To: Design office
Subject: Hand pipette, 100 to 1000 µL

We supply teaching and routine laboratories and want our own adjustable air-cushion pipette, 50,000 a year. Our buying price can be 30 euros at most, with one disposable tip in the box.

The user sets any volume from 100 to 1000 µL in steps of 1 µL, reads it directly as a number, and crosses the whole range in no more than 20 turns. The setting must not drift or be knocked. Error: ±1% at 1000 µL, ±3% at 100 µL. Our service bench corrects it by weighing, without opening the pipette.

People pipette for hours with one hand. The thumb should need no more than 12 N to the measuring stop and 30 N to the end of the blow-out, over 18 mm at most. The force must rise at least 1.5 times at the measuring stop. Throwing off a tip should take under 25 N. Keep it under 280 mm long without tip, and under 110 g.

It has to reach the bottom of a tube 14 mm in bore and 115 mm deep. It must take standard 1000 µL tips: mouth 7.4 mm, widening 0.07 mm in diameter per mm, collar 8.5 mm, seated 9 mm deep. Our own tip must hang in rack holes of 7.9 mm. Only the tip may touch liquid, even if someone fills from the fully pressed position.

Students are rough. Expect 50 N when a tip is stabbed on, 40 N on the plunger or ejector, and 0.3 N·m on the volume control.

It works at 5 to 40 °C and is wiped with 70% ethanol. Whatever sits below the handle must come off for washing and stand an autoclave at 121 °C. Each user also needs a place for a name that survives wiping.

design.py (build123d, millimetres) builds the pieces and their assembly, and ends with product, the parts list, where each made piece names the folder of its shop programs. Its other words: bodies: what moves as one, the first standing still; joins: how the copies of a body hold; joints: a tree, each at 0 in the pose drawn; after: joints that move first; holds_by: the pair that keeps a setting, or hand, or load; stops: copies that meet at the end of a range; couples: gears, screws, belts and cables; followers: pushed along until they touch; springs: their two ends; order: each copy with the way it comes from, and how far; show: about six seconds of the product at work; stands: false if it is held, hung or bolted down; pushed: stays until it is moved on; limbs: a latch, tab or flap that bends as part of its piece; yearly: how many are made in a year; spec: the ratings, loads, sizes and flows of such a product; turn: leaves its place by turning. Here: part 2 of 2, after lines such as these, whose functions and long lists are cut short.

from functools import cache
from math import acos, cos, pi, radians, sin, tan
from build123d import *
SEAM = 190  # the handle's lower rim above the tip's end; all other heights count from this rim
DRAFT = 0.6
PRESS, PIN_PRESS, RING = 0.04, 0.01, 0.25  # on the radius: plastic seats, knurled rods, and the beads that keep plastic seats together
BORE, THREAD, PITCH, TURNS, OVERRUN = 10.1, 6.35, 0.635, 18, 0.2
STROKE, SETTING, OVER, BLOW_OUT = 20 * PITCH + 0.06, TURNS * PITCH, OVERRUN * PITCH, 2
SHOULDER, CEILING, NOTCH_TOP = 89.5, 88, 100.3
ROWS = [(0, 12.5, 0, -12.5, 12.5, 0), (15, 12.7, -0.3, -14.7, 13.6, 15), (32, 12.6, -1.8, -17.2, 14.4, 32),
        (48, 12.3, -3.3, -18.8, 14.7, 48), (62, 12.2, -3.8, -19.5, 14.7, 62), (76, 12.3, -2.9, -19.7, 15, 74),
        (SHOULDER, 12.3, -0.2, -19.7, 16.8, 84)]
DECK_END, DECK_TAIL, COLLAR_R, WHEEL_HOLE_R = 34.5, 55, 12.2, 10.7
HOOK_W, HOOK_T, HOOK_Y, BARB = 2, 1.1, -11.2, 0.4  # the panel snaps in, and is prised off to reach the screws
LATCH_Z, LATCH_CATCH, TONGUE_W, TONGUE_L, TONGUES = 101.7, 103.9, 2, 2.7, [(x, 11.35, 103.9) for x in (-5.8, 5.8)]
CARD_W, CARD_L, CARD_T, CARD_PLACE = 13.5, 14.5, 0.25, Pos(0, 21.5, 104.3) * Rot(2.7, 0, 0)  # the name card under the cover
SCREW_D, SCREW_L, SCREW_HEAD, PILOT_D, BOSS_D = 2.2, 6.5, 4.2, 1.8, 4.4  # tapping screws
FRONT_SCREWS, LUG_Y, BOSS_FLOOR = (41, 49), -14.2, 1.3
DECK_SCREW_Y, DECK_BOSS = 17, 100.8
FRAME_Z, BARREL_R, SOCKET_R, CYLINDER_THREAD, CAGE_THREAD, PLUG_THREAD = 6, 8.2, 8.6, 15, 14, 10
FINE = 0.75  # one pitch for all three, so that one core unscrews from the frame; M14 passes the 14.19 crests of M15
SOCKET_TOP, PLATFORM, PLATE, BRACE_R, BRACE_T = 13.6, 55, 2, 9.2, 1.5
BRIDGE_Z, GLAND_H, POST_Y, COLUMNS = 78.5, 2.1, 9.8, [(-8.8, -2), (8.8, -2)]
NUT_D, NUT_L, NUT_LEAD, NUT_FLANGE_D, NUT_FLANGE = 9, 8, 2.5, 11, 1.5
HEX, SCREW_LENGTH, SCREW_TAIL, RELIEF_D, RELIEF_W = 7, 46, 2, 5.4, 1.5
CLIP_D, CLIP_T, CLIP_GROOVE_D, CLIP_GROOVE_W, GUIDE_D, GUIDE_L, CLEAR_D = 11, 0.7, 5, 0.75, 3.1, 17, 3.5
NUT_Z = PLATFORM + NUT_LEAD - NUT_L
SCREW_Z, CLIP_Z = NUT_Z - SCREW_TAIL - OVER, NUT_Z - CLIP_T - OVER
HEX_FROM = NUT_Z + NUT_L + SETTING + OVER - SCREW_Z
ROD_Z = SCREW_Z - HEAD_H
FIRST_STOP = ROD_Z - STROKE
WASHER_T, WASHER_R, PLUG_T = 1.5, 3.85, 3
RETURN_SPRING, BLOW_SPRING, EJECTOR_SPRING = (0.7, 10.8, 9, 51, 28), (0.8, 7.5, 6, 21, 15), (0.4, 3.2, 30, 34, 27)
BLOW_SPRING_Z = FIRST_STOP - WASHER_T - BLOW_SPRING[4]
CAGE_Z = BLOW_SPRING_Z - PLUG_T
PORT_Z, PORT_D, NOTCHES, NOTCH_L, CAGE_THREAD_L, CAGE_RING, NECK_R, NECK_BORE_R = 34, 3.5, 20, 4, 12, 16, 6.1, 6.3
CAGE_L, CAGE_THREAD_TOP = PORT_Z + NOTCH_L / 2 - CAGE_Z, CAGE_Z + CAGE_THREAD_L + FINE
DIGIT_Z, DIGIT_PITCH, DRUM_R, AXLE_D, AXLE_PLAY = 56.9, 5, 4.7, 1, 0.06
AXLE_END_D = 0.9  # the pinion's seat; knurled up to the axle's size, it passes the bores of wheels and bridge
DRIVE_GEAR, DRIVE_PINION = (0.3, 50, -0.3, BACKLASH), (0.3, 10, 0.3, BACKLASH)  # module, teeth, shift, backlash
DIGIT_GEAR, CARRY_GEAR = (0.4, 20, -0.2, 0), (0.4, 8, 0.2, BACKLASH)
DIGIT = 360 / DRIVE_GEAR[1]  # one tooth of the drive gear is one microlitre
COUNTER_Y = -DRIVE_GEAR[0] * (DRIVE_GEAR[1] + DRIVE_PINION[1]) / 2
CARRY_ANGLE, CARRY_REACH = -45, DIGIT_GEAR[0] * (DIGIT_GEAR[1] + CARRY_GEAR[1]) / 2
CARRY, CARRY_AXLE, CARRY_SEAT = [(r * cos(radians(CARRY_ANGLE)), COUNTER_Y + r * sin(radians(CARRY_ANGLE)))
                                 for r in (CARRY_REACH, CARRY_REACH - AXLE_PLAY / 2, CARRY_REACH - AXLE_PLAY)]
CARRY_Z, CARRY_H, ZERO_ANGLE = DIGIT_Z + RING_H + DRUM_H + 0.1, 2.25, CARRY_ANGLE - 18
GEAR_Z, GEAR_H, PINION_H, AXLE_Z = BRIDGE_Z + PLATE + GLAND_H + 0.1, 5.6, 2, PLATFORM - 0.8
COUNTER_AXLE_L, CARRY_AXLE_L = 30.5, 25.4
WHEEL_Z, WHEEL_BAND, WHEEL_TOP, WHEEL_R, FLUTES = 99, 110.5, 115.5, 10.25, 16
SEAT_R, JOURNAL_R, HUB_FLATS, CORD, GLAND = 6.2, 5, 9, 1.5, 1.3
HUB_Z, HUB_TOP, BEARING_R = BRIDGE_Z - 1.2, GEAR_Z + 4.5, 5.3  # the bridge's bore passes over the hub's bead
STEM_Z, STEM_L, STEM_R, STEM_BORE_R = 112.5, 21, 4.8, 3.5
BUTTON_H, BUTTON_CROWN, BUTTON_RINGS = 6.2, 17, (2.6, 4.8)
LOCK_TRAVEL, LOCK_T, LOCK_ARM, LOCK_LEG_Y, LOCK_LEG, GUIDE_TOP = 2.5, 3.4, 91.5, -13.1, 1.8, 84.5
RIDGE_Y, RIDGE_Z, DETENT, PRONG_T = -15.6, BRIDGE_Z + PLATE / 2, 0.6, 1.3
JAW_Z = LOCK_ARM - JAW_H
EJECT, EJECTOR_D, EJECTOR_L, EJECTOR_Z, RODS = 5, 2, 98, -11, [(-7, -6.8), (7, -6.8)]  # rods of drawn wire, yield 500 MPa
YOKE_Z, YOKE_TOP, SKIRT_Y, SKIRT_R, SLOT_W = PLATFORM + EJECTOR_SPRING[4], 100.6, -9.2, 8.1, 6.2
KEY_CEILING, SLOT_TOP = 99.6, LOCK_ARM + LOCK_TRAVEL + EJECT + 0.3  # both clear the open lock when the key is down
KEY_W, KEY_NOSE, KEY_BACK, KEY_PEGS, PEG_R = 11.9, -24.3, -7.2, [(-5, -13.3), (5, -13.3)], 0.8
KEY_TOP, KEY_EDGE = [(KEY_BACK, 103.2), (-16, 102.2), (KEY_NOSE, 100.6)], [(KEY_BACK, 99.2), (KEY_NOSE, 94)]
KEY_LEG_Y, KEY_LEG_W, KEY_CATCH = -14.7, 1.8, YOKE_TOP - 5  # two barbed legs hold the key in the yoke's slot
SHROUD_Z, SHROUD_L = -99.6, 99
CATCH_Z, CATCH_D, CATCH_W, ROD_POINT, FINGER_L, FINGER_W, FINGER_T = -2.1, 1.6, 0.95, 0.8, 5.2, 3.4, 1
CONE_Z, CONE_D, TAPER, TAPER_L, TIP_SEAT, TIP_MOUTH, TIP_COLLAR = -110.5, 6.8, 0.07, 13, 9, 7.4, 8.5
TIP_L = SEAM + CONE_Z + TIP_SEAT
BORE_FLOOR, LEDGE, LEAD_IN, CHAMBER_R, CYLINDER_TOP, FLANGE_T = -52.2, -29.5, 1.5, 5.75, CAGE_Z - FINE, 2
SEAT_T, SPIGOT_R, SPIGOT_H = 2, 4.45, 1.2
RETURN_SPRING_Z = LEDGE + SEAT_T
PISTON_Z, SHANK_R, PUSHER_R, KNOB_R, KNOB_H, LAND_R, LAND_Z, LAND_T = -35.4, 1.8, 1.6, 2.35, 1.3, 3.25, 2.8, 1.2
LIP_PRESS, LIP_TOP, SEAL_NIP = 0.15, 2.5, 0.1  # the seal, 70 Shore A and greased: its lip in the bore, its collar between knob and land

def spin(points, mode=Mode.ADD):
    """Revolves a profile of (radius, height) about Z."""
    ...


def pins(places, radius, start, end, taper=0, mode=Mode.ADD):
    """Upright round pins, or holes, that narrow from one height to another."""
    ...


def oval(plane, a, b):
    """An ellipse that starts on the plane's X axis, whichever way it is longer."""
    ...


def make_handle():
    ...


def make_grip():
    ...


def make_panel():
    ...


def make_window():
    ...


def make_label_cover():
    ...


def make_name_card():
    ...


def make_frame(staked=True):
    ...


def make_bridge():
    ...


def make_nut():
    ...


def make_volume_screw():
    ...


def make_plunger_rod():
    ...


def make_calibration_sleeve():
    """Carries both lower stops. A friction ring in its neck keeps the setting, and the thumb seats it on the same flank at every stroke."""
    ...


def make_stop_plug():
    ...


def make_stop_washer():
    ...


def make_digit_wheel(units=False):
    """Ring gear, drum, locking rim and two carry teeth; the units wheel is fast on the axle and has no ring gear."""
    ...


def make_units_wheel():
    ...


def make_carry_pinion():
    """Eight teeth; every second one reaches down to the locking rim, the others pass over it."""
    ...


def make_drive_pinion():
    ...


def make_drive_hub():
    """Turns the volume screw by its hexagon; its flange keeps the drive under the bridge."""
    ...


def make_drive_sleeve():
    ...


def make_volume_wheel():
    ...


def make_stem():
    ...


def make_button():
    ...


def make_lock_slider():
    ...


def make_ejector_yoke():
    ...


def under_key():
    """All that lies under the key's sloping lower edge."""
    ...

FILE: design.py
def make_ejector_key():
    low, high = KEY_EDGE[1][1] - 1, KEY_TOP[0][1] + 1
    with BuildPart() as key:
        loft([oval(Plane((0, 0, z), x_dir=(0, 1, 0), z_dir=(0, 0, 1)), -KEY_NOSE - d, KEY_W - d) for z, d in ((low, -0.1), (high, 0.1))])
        with BuildSketch(Plane.YZ):
            with BuildLine():
                top = ThreePointArc(KEY_TOP[0], KEY_TOP[1], (KEY_NOSE - 1, KEY_TOP[2][1] - 0.2))
                Polyline(top @ 1, (KEY_NOSE - 1, low), (KEY_BACK + 0.1, low), top @ 0)
            make_face()
        extrude(amount=KEY_W + 1, both=True, mode=Mode.INTERSECT)
        fillet(key.faces().sort_by(Axis.Z)[-1].edges(), 0.8)
        add(under_key(), mode=Mode.SUBTRACT)
        pins([(0, 0)], COLLAR_R + 0.2, low, high, -DRAFT, Mode.SUBTRACT)
        loft([oval(Plane((0, 0, z), x_dir=(0, 1, 0), z_dir=(0, 0, 1)), -KEY_NOSE - d, KEY_W - d) for z, d in ((low, 1.25), (KEY_CEILING, 1.35))], mode=Mode.SUBTRACT)
        pins([(0, SKIRT_Y)], SKIRT_R - 0.08, KEY_CEILING - 1, YOKE_TOP, mode=Mode.SUBTRACT)
        pins(KEY_PEGS, PEG_R + PRESS, YOKE_TOP - 4, YOKE_TOP)
        with BuildSketch(Plane.XZ.offset(-KEY_LEG_Y)):  # legs, pinched through the slot to take the key off
            x, z = SLOT_W / 2 - 0.17, KEY_CATCH - 0.03
            Polygon((x - HOOK_T, YOKE_TOP), (x - HOOK_T, z - 1.4), (x - 0.1, z - 1.4), (x + BARB, z - 0.3), (x + BARB, z), (x, z), (x, YOKE_TOP), align=None)
            mirror(about=Plane.YZ)
        extrude(amount=KEY_LEG_W, dir=(0, 1, 0))
        for length, at in ((8.4, 0.46), (7, 0.66)):  # thumb ribs
            with BuildPart(Pos(0, (top @ at).X, (top @ at).Y - 0.1)) as rib:
                Cylinder(0.55, length, rotation=(0, 90, 0))
                fillet(rib.edges().filter_by(GeomType.CIRCLE), 0.45)
    return key.part


def make_ejector_sleeve():
    top, socket, catch, r = SHROUD_L, EJECTOR_Z - SHROUD_Z, CATCH_Z - SHROUD_Z, EJECTOR_D / 2 + 0.04
    with BuildPart() as column:  # a rod's socket and finger; -X looks toward the pipette's axis
        with BuildSketch(Plane.XY.offset(top - FINGER_L)):
            Rectangle(2 * (r + FINGER_T), FINGER_W)
        extrude(amount=44 + FINGER_L - top, taper=-0.5)
        with BuildSketch(Plane.XZ):
            Polygon((-r - FINGER_T, top - FINGER_L), (-r, top - FINGER_L), (-r, catch), (-CATCH_D / 2, catch + 0.2), (-CATCH_D / 2, catch + 0.4),
                    (-r - 0.2, top), (0.05 - r - FINGER_T, top), align=None)
        extrude(amount=FINGER_W / 2, both=True)
    with BuildPart() as room:
        with BuildSketch(Plane.XZ) as inside:
            Polygon((0, 0), (3.95, 0), (4.35, 40.5), (9.3, 47), (11.2, top), (0, top), align=None)
            fillet(inside.vertices().sort_by(Axis.Y)[2:4], 5)
        revolve(axis=Axis.Z)
        with Locations(*[Plane((x, y, 0), x_dir=(x, y, 0)) for x, y in RODS]):
            add(column.part, mode=Mode.SUBTRACT)
    with BuildPart() as sleeve:
        with BuildSketch(Plane.XZ) as outside:
            Polygon((0, 0), (4.7, 0), (5.5, 40.5), (10.6, 46.5), (ROWS[0][1], top), (0, top), align=None)
            fillet(outside.vertices().sort_by(Axis.Y)[2:4], 6)
            fillet(outside.vertices().sort_by(Axis.X)[-1], 0.4)
        revolve(axis=Axis.Z)
        add(room.part, mode=Mode.SUBTRACT)
        pins(RODS, r - 0.01, socket, top - FINGER_L, mode=Mode.SUBTRACT)
    return sleeve.part


def make_cylinder():
    ledge, flange, top, floor = (z - CONE_Z for z in (LEDGE, FRAME_Z, CYLINDER_TOP, BORE_FLOOR))
    with BuildPart() as cylinder:
        spin([(2.3, 0), (CONE_D / 2 - 0.2, 0), (CONE_D / 2, 0.2), ((CONE_D + TAPER * TAPER_L) / 2, TAPER_L), (4.22, floor - 4.8), (6.6, floor - 0.8), (6.95, ledge),
              (7.25, flange - FLANGE_T), (SOCKET_R - 0.1, flange - FLANGE_T), (SOCKET_R - 0.1, flange), (CYLINDER_THREAD / 2, flange), (CYLINDER_THREAD / 2, top),
              (CHAMBER_R + 0.38, top), (CHAMBER_R, ledge), (BORE / 2 + 2 * LIP_PRESS, ledge), (BORE / 2, ledge - LEAD_IN),
              (BORE / 2, floor), (BORE / 2 - 0.26, floor), (BORE / 2 - 0.27, floor - 0.8), (2.8, floor - 4)])
    return cylinder.part


def make_piston():
    flange, top, r = RETURN_SPRING_Z + RETURN_SPRING[4] - PISTON_Z, ROD_Z - PISTON_Z, CHAMBER_R - 0.2
    with BuildPart() as piston:
        spin([(0, 0), (SHANK_R, 0), (KNOB_R, 0.7), (KNOB_R, KNOB_H), (SHANK_R, KNOB_H), (SHANK_R, LAND_Z), (LAND_R, LAND_Z), (LAND_R, LAND_Z + LAND_T),
              (SHANK_R, LAND_Z + LAND_T), (SHANK_R, flange - SPIGOT_H), (SPIGOT_R, flange - SPIGOT_H), (SPIGOT_R, flange), (r, flange), (r, flange + 1.5),
              (PUSHER_R, flange + 1.5), (PUSHER_R, top - 0.3), (PUSHER_R - 0.3, top), (0, top)])
    return piston.part


def make_piston_seal():
    """A closed cap over the piston's knob: its lip is the only sealing line, and its heel guides the piston"""
    heel, lip, top = BORE / 2 - 0.06, BORE / 2 + LIP_PRESS, LAND_Z + SEAL_NIP
    with BuildPart() as seal:
        spin([(0, -1), (heel - 0.4, -1), (heel, -0.5), (heel, 0.7), (lip, LIP_TOP - 0.25), (lip - 0.1, LIP_TOP), (lip - 0.85, LIP_TOP), (heel - 0.95, 0.2),
              (LAND_R, 0.2), (LAND_R - 0.1, top), (SHANK_R - 0.05, top), (SHANK_R - 0.05, KNOB_H), (KNOB_R, KNOB_H), (KNOB_R, 0.7), (SHANK_R, 0), (0, 0)])
    return seal.part


def make_piston_retainer():
    """A slotted spring seat that lies on the cylinder's ledge. Piston, seal, spring and seat pull out by the piston's stem as one"""
    r = SHANK_R + 0.2
    with BuildPart() as retainer:
        pins([(0, 0)], CHAMBER_R - 0.05, 0, SEAT_T)
        pins([(0, 0)], SPIGOT_R, SEAT_T, SEAT_T + SPIGOT_H)
        with BuildSketch():
            SlotCenterPoint((CHAMBER_R / 2, 0), (0, 0), 2 * r)
        extrude(amount=SEAT_T + SPIGOT_H, mode=Mode.SUBTRACT)
    return retainer.part


def make_tip():
    """Holds 1275 uL under the cone; a fill from the second stop draws 1160."""
    shoulder, inner = TIP_L - TIP_SEAT, (TIP_MOUTH - TAPER * TAPER_L) / 2
    with BuildPart() as tip:
        spin([(0.4, 0), (0.75, 0), (2.65, 43), (3.4, 62), (3.8, shoulder), (TIP_COLLAR / 2 - 0.1, shoulder), (TIP_COLLAR / 2, TIP_L), (TIP_MOUTH / 2, TIP_L),
              (inner, TIP_L - TAPER_L), (3.05, 62), (2.3, 43)])
        with BuildPart(mode=Mode.PRIVATE) as rib:
            with BuildSketch(Plane.XZ):
                Polygon((3.15, 60), (3.3, 60), (3.93, shoulder - 3), (3.93, shoulder), (3.6, shoulder), align=None)
            extrude(amount=0.25, both=True)
        with PolarLocations(0, 6):
            add(rib.part)
    return tip.part


def make_rod(d, length):
    with BuildPart() as rod:
        pins([(0, 0)], d / 2, 0, length)
    return rod.part


def make_counter_axle():
    seat = GEAR_Z - AXLE_Z
    with BuildPart() as axle:
        spin([(0, 0), (AXLE_D / 2, 0), (AXLE_D / 2, seat - 0.15), (AXLE_END_D / 2, seat), (AXLE_END_D / 2, COUNTER_AXLE_L), (0, COUNTER_AXLE_L)])
    return axle.part


def make_carry_axle():
    return make_rod(AXLE_D, CARRY_AXLE_L)


def make_ejector_rod():
    r, catch = EJECTOR_D / 2, CATCH_Z - EJECTOR_Z
    with BuildPart() as rod:
        spin([(0, 0), (CATCH_D / 2, 0), (r, ROD_POINT), (r, catch), (CATCH_D / 2, catch), (CATCH_D / 2, catch + CATCH_W), (r, catch + CATCH_W), (r, EJECTOR_L), (0, EJECTOR_L)])
    return rod.part


def make_spring(wire, outer, coils, free, fitted):
    with BuildPart() as spring:
        pins([(0, 0)], outer / 2, 0, fitted)
        Hole(outer / 2 - wire)
    return spring.part


def make_o_ring(bore):
    """An O-ring in its groove, drawn unsqueezed"""
    with BuildPart() as ring:
        Torus((bore + CORD) / 2, CORD / 2)
    return ring.part


def make_stop_clip():
    with BuildPart() as clip:  # DIN 6799, size 5
        with BuildSketch():
            Circle(CLIP_D / 2)
            Circle(CLIP_GROOVE_D / 2, mode=Mode.SUBTRACT)
            Polygon((0, -2.1), (2, -2.1), (6, -3), (6, 3), (2, 2.1), (0, 2.1), align=None, mode=Mode.SUBTRACT)
        extrude(amount=CLIP_T)
    return clip.part


def make_screw():
    with BuildPart() as screw:
        spin([(0, -SCREW_L), (0.2, -SCREW_L), (SCREW_D / 2, 1.8 - SCREW_L), (SCREW_D / 2, 0), (SCREW_HEAD / 2, 0), (SCREW_HEAD / 2, 1.1), (1.4, 1.8), (0, 1.8)])
        with Locations((0, 0, 1.8)):
            Box(2.2, 0.5, 2, mode=Mode.SUBTRACT)
            Box(0.5, 2.2, 2, mode=Mode.SUBTRACT)
    return screw.part


def at(z, x=0, y=0, turn=0):
    return Pos(x, y, SEAM + z) * Rot(0, 0, turn)


def point(z, x=0, y=0):
    return [x, y, SEAM + z]


if __name__ == "__main__":
    digit_wheel, carry_pinion, screw = make_digit_wheel(), make_carry_pinion(), make_screw()
    ejector_rod, ejector_spring, friction_ring = make_ejector_rod(), make_spring(*EJECTOR_SPRING), make_o_ring(2 * JOURNAL_R)
    assembly = Compound(children=[
        at(0) * make_frame(),  # Frame-1
        at(0) * make_handle(),  # Handle-1
        at(0) * make_grip(),  # Grip-1
        at(0) * make_panel(),  # Face panel-1
        at(0) * make_window(),  # Window-1
        at(0) * CARD_PLACE * make_name_card(),  # Name card-1
        at(0) * make_label_cover(),  # Label cover-1
        at(BRIDGE_Z) * make_bridge(),  # Bridge-1
        at(BRIDGE_Z + PLATE, y=POST_Y) * screw,  # Screw-1
        *[at(z, y=LUG_Y - BOSS_FLOOR) * Rot(90, 0, 0) * screw for z in FRONT_SCREWS],  # Screw
        at(DECK_BOSS + BOSS_FLOOR, y=DECK_SCREW_Y) * screw,  # Screw-4
        at(NUT_Z) * make_nut(),  # Nut-1
        at(SCREW_Z) * make_volume_screw(),  # Volume screw-1
        at(CLIP_Z, turn=-90) * make_stop_clip(),  # Stop clip-1
        at(0) * make_drive_hub(),  # Drive hub-1
        at(0) * make_drive_sleeve(),  # Drive sleeve-1
        *[at(z) * friction_ring for z in (BRIDGE_Z + PLATE + GLAND_H / 2, CAGE_Z + CAGE_RING)],  # Friction ring
        at(WHEEL_Z) * make_volume_wheel(),  # Volume wheel-1
        at(0) * make_lock_slider(),  # Lock slider-1
        at(AXLE_Z, y=COUNTER_Y) * make_counter_axle(),  # Counter axle-1
        at(AXLE_Z, *CARRY_AXLE) * make_carry_axle(),  # Carry axle-1
        at(GEAR_Z, y=COUNTER_Y, turn=90) * make_drive_pinion(),  # Drive pinion-1
        at(DIGIT_Z, y=COUNTER_Y, turn=ZERO_ANGLE) * make_units_wheel(),  # Units wheel-1
        *[at(DIGIT_Z + i * DIGIT_PITCH, y=COUNTER_Y, turn=ZERO_ANGLE - 36 * digit) * digit_wheel for i, digit in ((1, 0), (2, 0), (3, 1))],  # Digit wheel
        *[at(CARRY_Z + i * DIGIT_PITCH, *CARRY, turn=CARRY_ANGLE + 180) * carry_pinion for i in range(3)],  # Carry pinion
        at(ROD_Z) * make_plunger_rod(),  # Plunger rod-1
        at(STEM_Z) * make_stem(),  # Stem-1
        at(STEM_Z + STEM_L) * make_button(),  # Button-1
        at(CAGE_Z) * make_calibration_sleeve(),  # Calibration sleeve-1
        at(FIRST_STOP) * make_stop_washer(),  # Stop washer-1
        at(BLOW_SPRING_Z) * make_spring(*BLOW_SPRING),  # Blow-out spring-1
        at(CAGE_Z) * make_stop_plug(),  # Stop plug-1
        at(CONE_Z) * make_cylinder(),  # Cylinder-1
        at(PISTON_Z) * make_piston(),  # Piston-1
        at(PISTON_Z) * make_piston_seal(),  # Piston seal-1
        at(RETURN_SPRING_Z) * make_spring(*RETURN_SPRING),  # Return spring-1
        at(LEDGE) * make_piston_retainer(),  # Piston retainer-1
        at(0) * make_ejector_key(),  # Ejector key-1
        at(0) * make_ejector_yoke(),  # Ejector yoke-1
        *[at(EJECTOR_Z, x, y) * ejector_rod for x, y in RODS],  # Ejector rod
        *[at(PLATFORM, x, y) * ejector_spring for x, y in RODS],  # Ejector spring
        at(SHROUD_Z) * make_ejector_sleeve(),  # Ejector sleeve-1
        at(-SEAM) * make_tip(),  # Tip-1
    ])


def made(name, material, finish, **more):
    return {name: {"folder": name.lower().replace(" ", "_").replace("-", "_"), "material": material, "finish": finish, **more}}


def thread(male, d, pitch, start, end):
    return {"male": male, "d": d, "pitch": pitch, "from": [0, 0, start], "to": [0, 0, end]}


def put(*copies, way=(0, 0, 1), travel=40, **more):
    return {"put": list(copies), "from": list(way), "travel": travel, **more}


def hinge(name, x, y):
    return {"name": name, "type": "hinge", "on": "frame", "moves": name, "at": point(0, x, y), "axis": UP}


def slide(name, span, on="frame", **more):
    return {"name": name, "type": "slide", "on": on, "moves": name, "at": point(0), "axis": UP, "range": span, **more}


def act(name, joint, grip, place, by, curve):
    return {"act": name, "joint": joint, "from": curve[0][0], "to": curve[-1][0], "grip": grip, "at": place, "hold": "Handle-1", "by": by, "curve": curve, "source": "worked"}


UP, DOWN, FRONT = [0, 0, 1], [0, 0, -1], [0, -1, 0]
POM, GREY, DARK, WHITE = "acetal (POM)", "#d4d4d2 plastic", "#383c43 plastic", "#ecebe6 plastic"
WHEELS = ["Units wheel-1", "Digit wheel-1", "Digit wheel-2", "Digit wheel-3"]
PLACES = ["units", "tens", "hundreds", "thousands"]
FULL, NINE_LESS = STROKE + BLOW_OUT, 9 * DIGIT / 360 * PITCH
BUTTON_TOP, PLUNGER_LOAD = point(STEM_Z + STEM_L + BUTTON_H), ["Return spring-1", ["Piston seal-1", "Cylinder-1"], "grease"]

product = {
    "name": "Adjustable single-channel pipette, 100-1000 µL",
    "yearly": 50000,
    "pieces": {
        **made("Handle", "PC-ABS", GREY), **made("Grip", "PC-ABS", DARK), **made("Face panel", "PC", "#0c45a0 plastic"),
        **made("Window", "PC", "clear"), **made("Label cover", "PC", "clear"), **made("Name card", "PP", "#f0f0f2 plastic"),
        **made("Frame", "PBT-GF30", DARK, set=True, threads=[thread(False, CYLINDER_THREAD, FINE, FRAME_Z, SOCKET_TOP), thread(False, CAGE_THREAD, FINE, SOCKET_TOP, CAGE_THREAD_TOP)]),
        **made("Bridge", "PBT-GF30", DARK),
        **made("Nut", "brass C360", "brass", threads=[thread(False, THREAD, PITCH, 0, NUT_L)]),
        **made("Volume screw", "brass C360", "brass", threads=[thread(True, THREAD, PITCH, 0, HEX_FROM - RELIEF_W)]),
        **made("Drive hub", POM, WHITE), **made("Drive sleeve", POM, "#a2a4a6 plastic"), **made("Volume wheel", POM, "#1668ae plastic"), **made("Lock slider", POM, DARK),
        **made("Counter axle", "stainless steel 304", "stainless steel"), **made("Carry axle", "stainless steel 304", "stainless steel"),
        **made("Drive pinion", "PA6", WHITE), **made("Carry pinion", "PA6", WHITE),
        **made("Units wheel", POM, "#6a6b6e plastic"), **made("Digit wheel", POM, "#6a6b6e plastic"),
        **made("Plunger rod", "stainless steel 304", "stainless steel"), **made("Stem", "PP", "#dededd plastic"), **made("Button", "PP", "#cbcbcc plastic"),
        **made("Calibration sleeve", POM, WHITE, threads=[thread(True, CAGE_THREAD, FINE, 0, CAGE_THREAD_L), thread(False, PLUG_THREAD, FINE, 0, PLUG_T)]),
        **made("Stop plug", POM, WHITE, threads=[thread(True, PLUG_THREAD, FINE, 0, PLUG_T)]), **made("Stop washer", "PA6", WHITE),
        **made("Cylinder", "PVDF", "#cbc9c5 plastic", threads=[thread(True, CYLINDER_THREAD, FINE, FRAME_Z - CONE_Z, CYLINDER_TOP - CONE_Z)]),
        **made("Piston", "PPS-GF40", "#4a4038 plastic"), **made("Piston seal", "rubber FKM", "black rubber"), **made("Piston retainer", "PP", WHITE),
        **made("Return spring", "stainless steel 304", "stainless steel"), **made("Blow-out spring", "stainless steel 304", "stainless steel"),
        **made("Ejector spring", "stainless steel 304", "stainless steel"), **made("Ejector rod", "stainless steel 304", "stainless steel"),
        **made("Ejector key", POM, DARK), **made("Ejector yoke", POM, DARK), **made("Ejector sleeve", "PP", "#cbc9c5 plastic"),
        **made("Tip", "PP medical", "clear"),
        "Screw": {"bought": "TAPPING 2.2x6.5"}, "Stop clip": {"bought": "DIN6799 5"},
        "Friction ring": {"bought": "ORING 10x1.5", "material": "rubber NBR"}},
    "bodies": {
        "frame": ["Frame-1"], "dial": ["Drive hub-1", "Drive sleeve-1", "Volume wheel-1"], "screw": ["Volume screw-1", "Stop clip-1"], "lock": ["Lock slider-1"],
        "plunger": ["Plunger rod-1", "Stem-1", "Button-1"], "piston": ["Piston-1", "Piston seal-1"], "washer": ["Stop washer-1"],
        "calibration": ["Calibration sleeve-1", "Stop plug-1", "Friction ring-2"],
        "units": ["Units wheel-1", "Counter axle-1", "Drive pinion-1"], **{PLACES[i]: [WHEELS[i]] for i in (1, 2, 3)},
        **{f"carry {i}": [f"Carry pinion-{i}"] for i in (1, 2, 3)},
        "ejector": ["Ejector key-1", "Ejector yoke-1", "Ejector rod-1", "Ejector rod-2", "Ejector sleeve-1"], "tip": ["Tip-1"]},
    "joins": [
        ["Nut-1", "Frame-1", "press"], ["Frame-1", "Bridge-1", "stake"], ["Grip-1", "Frame-1", "snap"],
        ["Face panel-1", "Handle-1", "snap"], ["Label cover-1", "Handle-1", "snap"],
        ["Piston seal-1", "Piston-1", "snap"], ["Stop clip-1", "Volume screw-1", "snap"], ["Volume wheel-1", "Drive sleeve-1", "snap"], ["Drive sleeve-1", "Drive hub-1", "snap"],
        ["Units wheel-1", "Counter axle-1", "press"], ["Drive pinion-1", "Counter axle-1", "press"],
        ["Stem-1", "Plunger rod-1", "press"], ["Button-1", "Stem-1", "snap"], ["Ejector key-1", "Ejector yoke-1", "snap"],
        *[["Ejector sleeve-1", f"Ejector rod-{i}", "snap"] for i in (1, 2)], *[[f"Ejector rod-{i}", "Ejector yoke-1", "press"] for i in (1, 2)]],
    "joints": [
        slide("lock", [0, LOCK_TRAVEL], holds_by=["Lock slider-1", "Bridge-1"]),
        {**hinge("dial", 0, 0), "range": [-360 * (TURNS + OVERRUN), 360 * OVERRUN], "after": {"lock": LOCK_TRAVEL}, "holds_by": ["Friction ring-1", "Drive hub-1"]},
        slide("screw", [-SETTING - OVER, OVER], on="dial"),
        # the plunger's range is that at 1000 uL and shortens as the screw comes down
        slide("plunger", [-FULL, 0], on="screw"), slide("piston", [-FULL, OVER]),
        {**hinge("calibration", 0, 0), "type": "screw", "pitch": FINE, "range": [-360, 360], "holds_by": ["Friction ring-2", "Frame-1"]},
        slide("washer", [-BLOW_OUT, 0], on="calibration"),
        *[hinge(name, 0, COUNTER_Y) for name in PLACES], *[hinge(f"carry {i}", *CARRY) for i in (1, 2, 3)],
        slide("ejector", [-EJECT, 0]),
        {**slide("tip", [0, 12], loose=True, holds_by=["Tip-1", "Cylinder-1"]), "axis": DOWN}],
    "stops": [
        {"joint": "lock", "at": 0, "between": ["Lock slider-1", "Bridge-1"]}, {"joint": "lock", "at": LOCK_TRAVEL, "between": ["Lock slider-1", "Volume wheel-1"]},
        {"joint": "screw", "at": OVER, "between": ["Stop clip-1", "Nut-1"]}, {"joint": "screw", "at": -SETTING - OVER, "between": ["Volume screw-1", "Nut-1"]},
        {"joint": "plunger", "at": 0, "between": ["Plunger rod-1", "Volume screw-1"]}, {"joint": "plunger", "at": -FULL, "between": ["Plunger rod-1", "Stop washer-1"]},
        {"joint": "washer", "at": 0, "between": ["Stop washer-1", "Calibration sleeve-1"]}, {"joint": "washer", "at": -BLOW_OUT, "between": ["Stop washer-1", "Stop plug-1"]},
        {"joint": "calibration", "at": 360, "between": ["Calibration sleeve-1", "Frame-1"]}, {"joint": "calibration", "at": -360, "between": ["Calibration sleeve-1", "Cylinder-1"]},
        {"joint": "ejector", "at": 0, "between": ["Ejector yoke-1", "Handle-1"]}, {"joint": "ejector", "at": -EJECT, "between": ["Ejector yoke-1", "Bridge-1"]}],
    "couples": [
        {"follows": "screw", "drive": "dial", "ratio": PITCH / 360, "between": ["Volume screw-1", "Nut-1"]},
        {"follows": "units", "drive": "dial", "ratio": -DRIVE_GEAR[1] / DRIVE_PINION[1], "between": ["Drive pinion-1", "Drive sleeve-1"]},
        *[{"follows": PLACES[i], "drive": f"carry {i}", "ratio": -CARRY_GEAR[1] / DIGIT_GEAR[1], "between": [WHEELS[i], f"Carry pinion-{i}"]} for i in (1, 2, 3)]],
    "followers": [
        {"joint": "piston", "between": ["Piston-1", "Plunger rod-1"], "toward": 1},
        {"joint": "washer", "between": ["Stop washer-1", "Plunger rod-1"], "toward": 1},
        *[{"joint": f"carry {i}", "between": [f"Carry pinion-{i}", WHEELS[i - 1]], "pushed": True} for i in (1, 2, 3)],
        {"joint": "prong", "between": ["prong", "Bridge-1"], "toward": 1},
        {"joint": "tip", "between": ["Tip-1", "Ejector sleeve-1"], "pushed": True}],
    "limbs": [{"name": "prong", "of": "Lock slider-1", "box": [[-2, RIDGE_Y - 1.7, HUB_Z - 1], [2, RIDGE_Y + DETENT + 0.2, JAW_Z - 0.2]],
               "at": point(JAW_Z - 0.2, y=RIDGE_Y - 0.85), "axis": [1, 0, 0], "range": [-3.6, 0]}],
    "springs": [
        {"copy": "Return spring-1", "from": ["frame", point(RETURN_SPRING_Z)], "to": ["piston", point(RETURN_SPRING_Z + RETURN_SPRING[4])]},
        {"copy": "Blow-out spring-1", "from": ["calibration", point(BLOW_SPRING_Z)], "to": ["washer", point(FIRST_STOP - WASHER_T)]},
        *[{"copy": f"Ejector spring-{i + 1}", "from": ["frame", point(PLATFORM, *rod)], "to": ["ejector", point(YOKE_Z, *rod)]} for i, rod in enumerate(RODS)]],
    "order": [
        put("Frame-1"), put("Nut-1", way=DOWN, travel=55), put("Volume screw-1"), put("Stop clip-1", way=(0, 1, 0), travel=20), put("Carry axle-1"),
        {"group": "counter", "steps": [put("Counter axle-1"), put("Units wheel-1", way=DOWN, travel=12)]}, put("@counter"),
        *[put(copy) for i in (1, 2, 3) for copy in (f"Carry pinion-{i}", WHEELS[i])],
        put("Drive hub-1"), put("Bridge-1"), put("Screw-1"), put("Drive pinion-1"), put("Friction ring-1"), put("Lock slider-1"), put("Ejector spring-1", "Ejector spring-2"),
        {"group": "pusher", "steps": [put("Ejector yoke-1"), put("Ejector rod-1", "Ejector rod-2", way=DOWN, travel=10)]}, put("@pusher", travel=110),
        put("Handle-1", way=FRONT, travel=60, aside={"Lock slider-1": [0, 0, 3.4], **{copy: [0, 0, -1.3] for copy in ("Ejector yoke-1", "Ejector rod-1", "Ejector rod-2")}}),
        put("Screw-2", "Screw-3", way=FRONT, travel=15),
        put("Window-1", way=FRONT, travel=10), put("Face panel-1", way=FRONT, travel=15),
        put("Drive sleeve-1"), put("Volume wheel-1"), put("Ejector key-1"),
        put("Grip-1", way=(0, 0.93, -0.37), travel=45), put("Screw-4"), put("Name card-1"),
        {"put": ["Label cover-1"], "turn": {"at": point(TONGUES[0][2] + 0.9, y=11.2), "axis": [1, 0, 0], "angle": 15}, "path": [[0, 0.6, 0], [0, 0, 12]]},
        put("Plunger rod-1", way=DOWN, travel=135),
        {"group": "stops", "steps": [put("Calibration sleeve-1"), *[put(copy, way=DOWN, travel=20) for copy in ("Stop washer-1", "Blow-out spring-1", "Stop plug-1")], put("Friction ring-2")]},
        put("@stops", way=DOWN, travel=50),
        {"group": "lower unit", "steps": [
            put("Cylinder-1"), {"group": "piston", "steps": [put("Piston-1"), put("Return spring-1", way=DOWN, travel=50),
                {"put": ["Piston retainer-1"], "path": [[0, 0, -SPIGOT_H - 0.2], [-12, 0, 0]]}, put("Piston seal-1", way=DOWN, travel=10)]},
            put("@piston", travel=60)]},
        put("@lower unit", way=DOWN, travel=60), put("Ejector sleeve-1", way=DOWN, travel=115),
        {"group": "knob", "steps": [put("Stem-1"), put("Button-1")]}, put("@knob"), put("Tip-1", way=DOWN, travel=15)],
    "show": [
        {"move": {"lock": LOCK_TRAVEL}, "seconds": 0.3}, {"move": {"dial": -DIGIT}, "seconds": 4, "steady": True}, {"move": {"dial": -9 * DIGIT}, "seconds": 0.4},
        {"move": {"lock": 0}, "seconds": 0.2}, {"move": {"plunger": NINE_LESS - STROKE}, "seconds": 0.6}, {"move": {"plunger": 0}, "seconds": 0.6},
        {"move": {"plunger": NINE_LESS - FULL}, "seconds": 0.7}, {"move": {"plunger": 0}, "seconds": 0.4},
        {"move": {"ejector": -EJECT}, "seconds": 1, "steady": True}, {"move": {"ejector": 0}, "seconds": 0.3}],
    "stands": False,
    "spec": {
        "size": [330, 74, 25.4], "grams": 90, "mates": [["Cylinder-1", "tip cone 1000"], ["Tip-1", "tip 1000"]],
        "wetted": ["Tip-1"], "meets": ["water", "ethanol", "autoclave"], "range_c": [5, 40],  # only tip, ejector sleeve and lower unit are autoclaved
        "work": [{"drive": "plunger", "by": "finger", "out": "piston", "travel": FULL}, {"drive": "dial", "by": "finger", "out": "screw", "travel": SETTING + 2 * OVER}],
        "loads": [{"joint": "plunger", "newtons": 40}, {"joint": "ejector", "newtons": 40}, {"joint": "dial", "newton_metres": 0.3}, {"joint": "lock", "newtons": 20},
                  {"on": "Cylinder-1", "newtons": 50, "way": UP, "at": point(CONE_Z)}],
        "acts": [
            act("volume unlock", "lock", "Lock slider-1", point(SHOULDER - 3.2, y=-21), [["Lock slider-1", "Bridge-1"]], [[0, 0], [0.9, 3.5], [1.25, 1.5], [1.6, -0.5], [LOCK_TRAVEL, 0]]),
            act("volume dial", "dial", "Volume wheel-1", point(WHEEL_BAND - 2, WHEEL_R), [["Friction ring-1", "Drive hub-1"], "grease"], [[0, 0], [-3, 50], [-15, 40], [-360 * TURNS, 40]]),
            act("volume lock", "lock", "Lock slider-1", point(SHOULDER - 0.6, y=-21.6), [["Lock slider-1", "Bridge-1"]], [[LOCK_TRAVEL, 0], [1.6, 3.5], [1.25, 1.5], [0.9, -0.5], [0, 0]]),
            # in use the tip stands in its rack and the hand pushes the pipette into it
            act("tip on", "tip", "Tip-1", point(CONE_Z + 4, TIP_COLLAR / 2), [["Tip-1", "Cylinder-1"]], [[12, 0], [0.45, 0], [0, 15]]),
            act("plunger first stop", "plunger", "Button-1", BUTTON_TOP, PLUNGER_LOAD, [[0, 0], [-0.1, 5.3], [-STROKE, 8.2]]),
            act("plunger blow-out", "plunger", "Button-1", BUTTON_TOP, [*PLUNGER_LOAD, "Blow-out spring-1"], [[-STROKE, 8.2], [-STROKE - 0.1, 20.3], [-FULL, 24.6]]),
            act("tip eject", "ejector", "Ejector key-1", point(KEY_TOP[1][1], y=KEY_TOP[1][0]), ["Ejector spring-1", "Ejector spring-2", ["Tip-1", "Cylinder-1"]],
                [[0, 4.8], [-1.9, 6.1], [-2, 12], [-2.4, 6.4], [-EJECT, 8.1]])]},
}
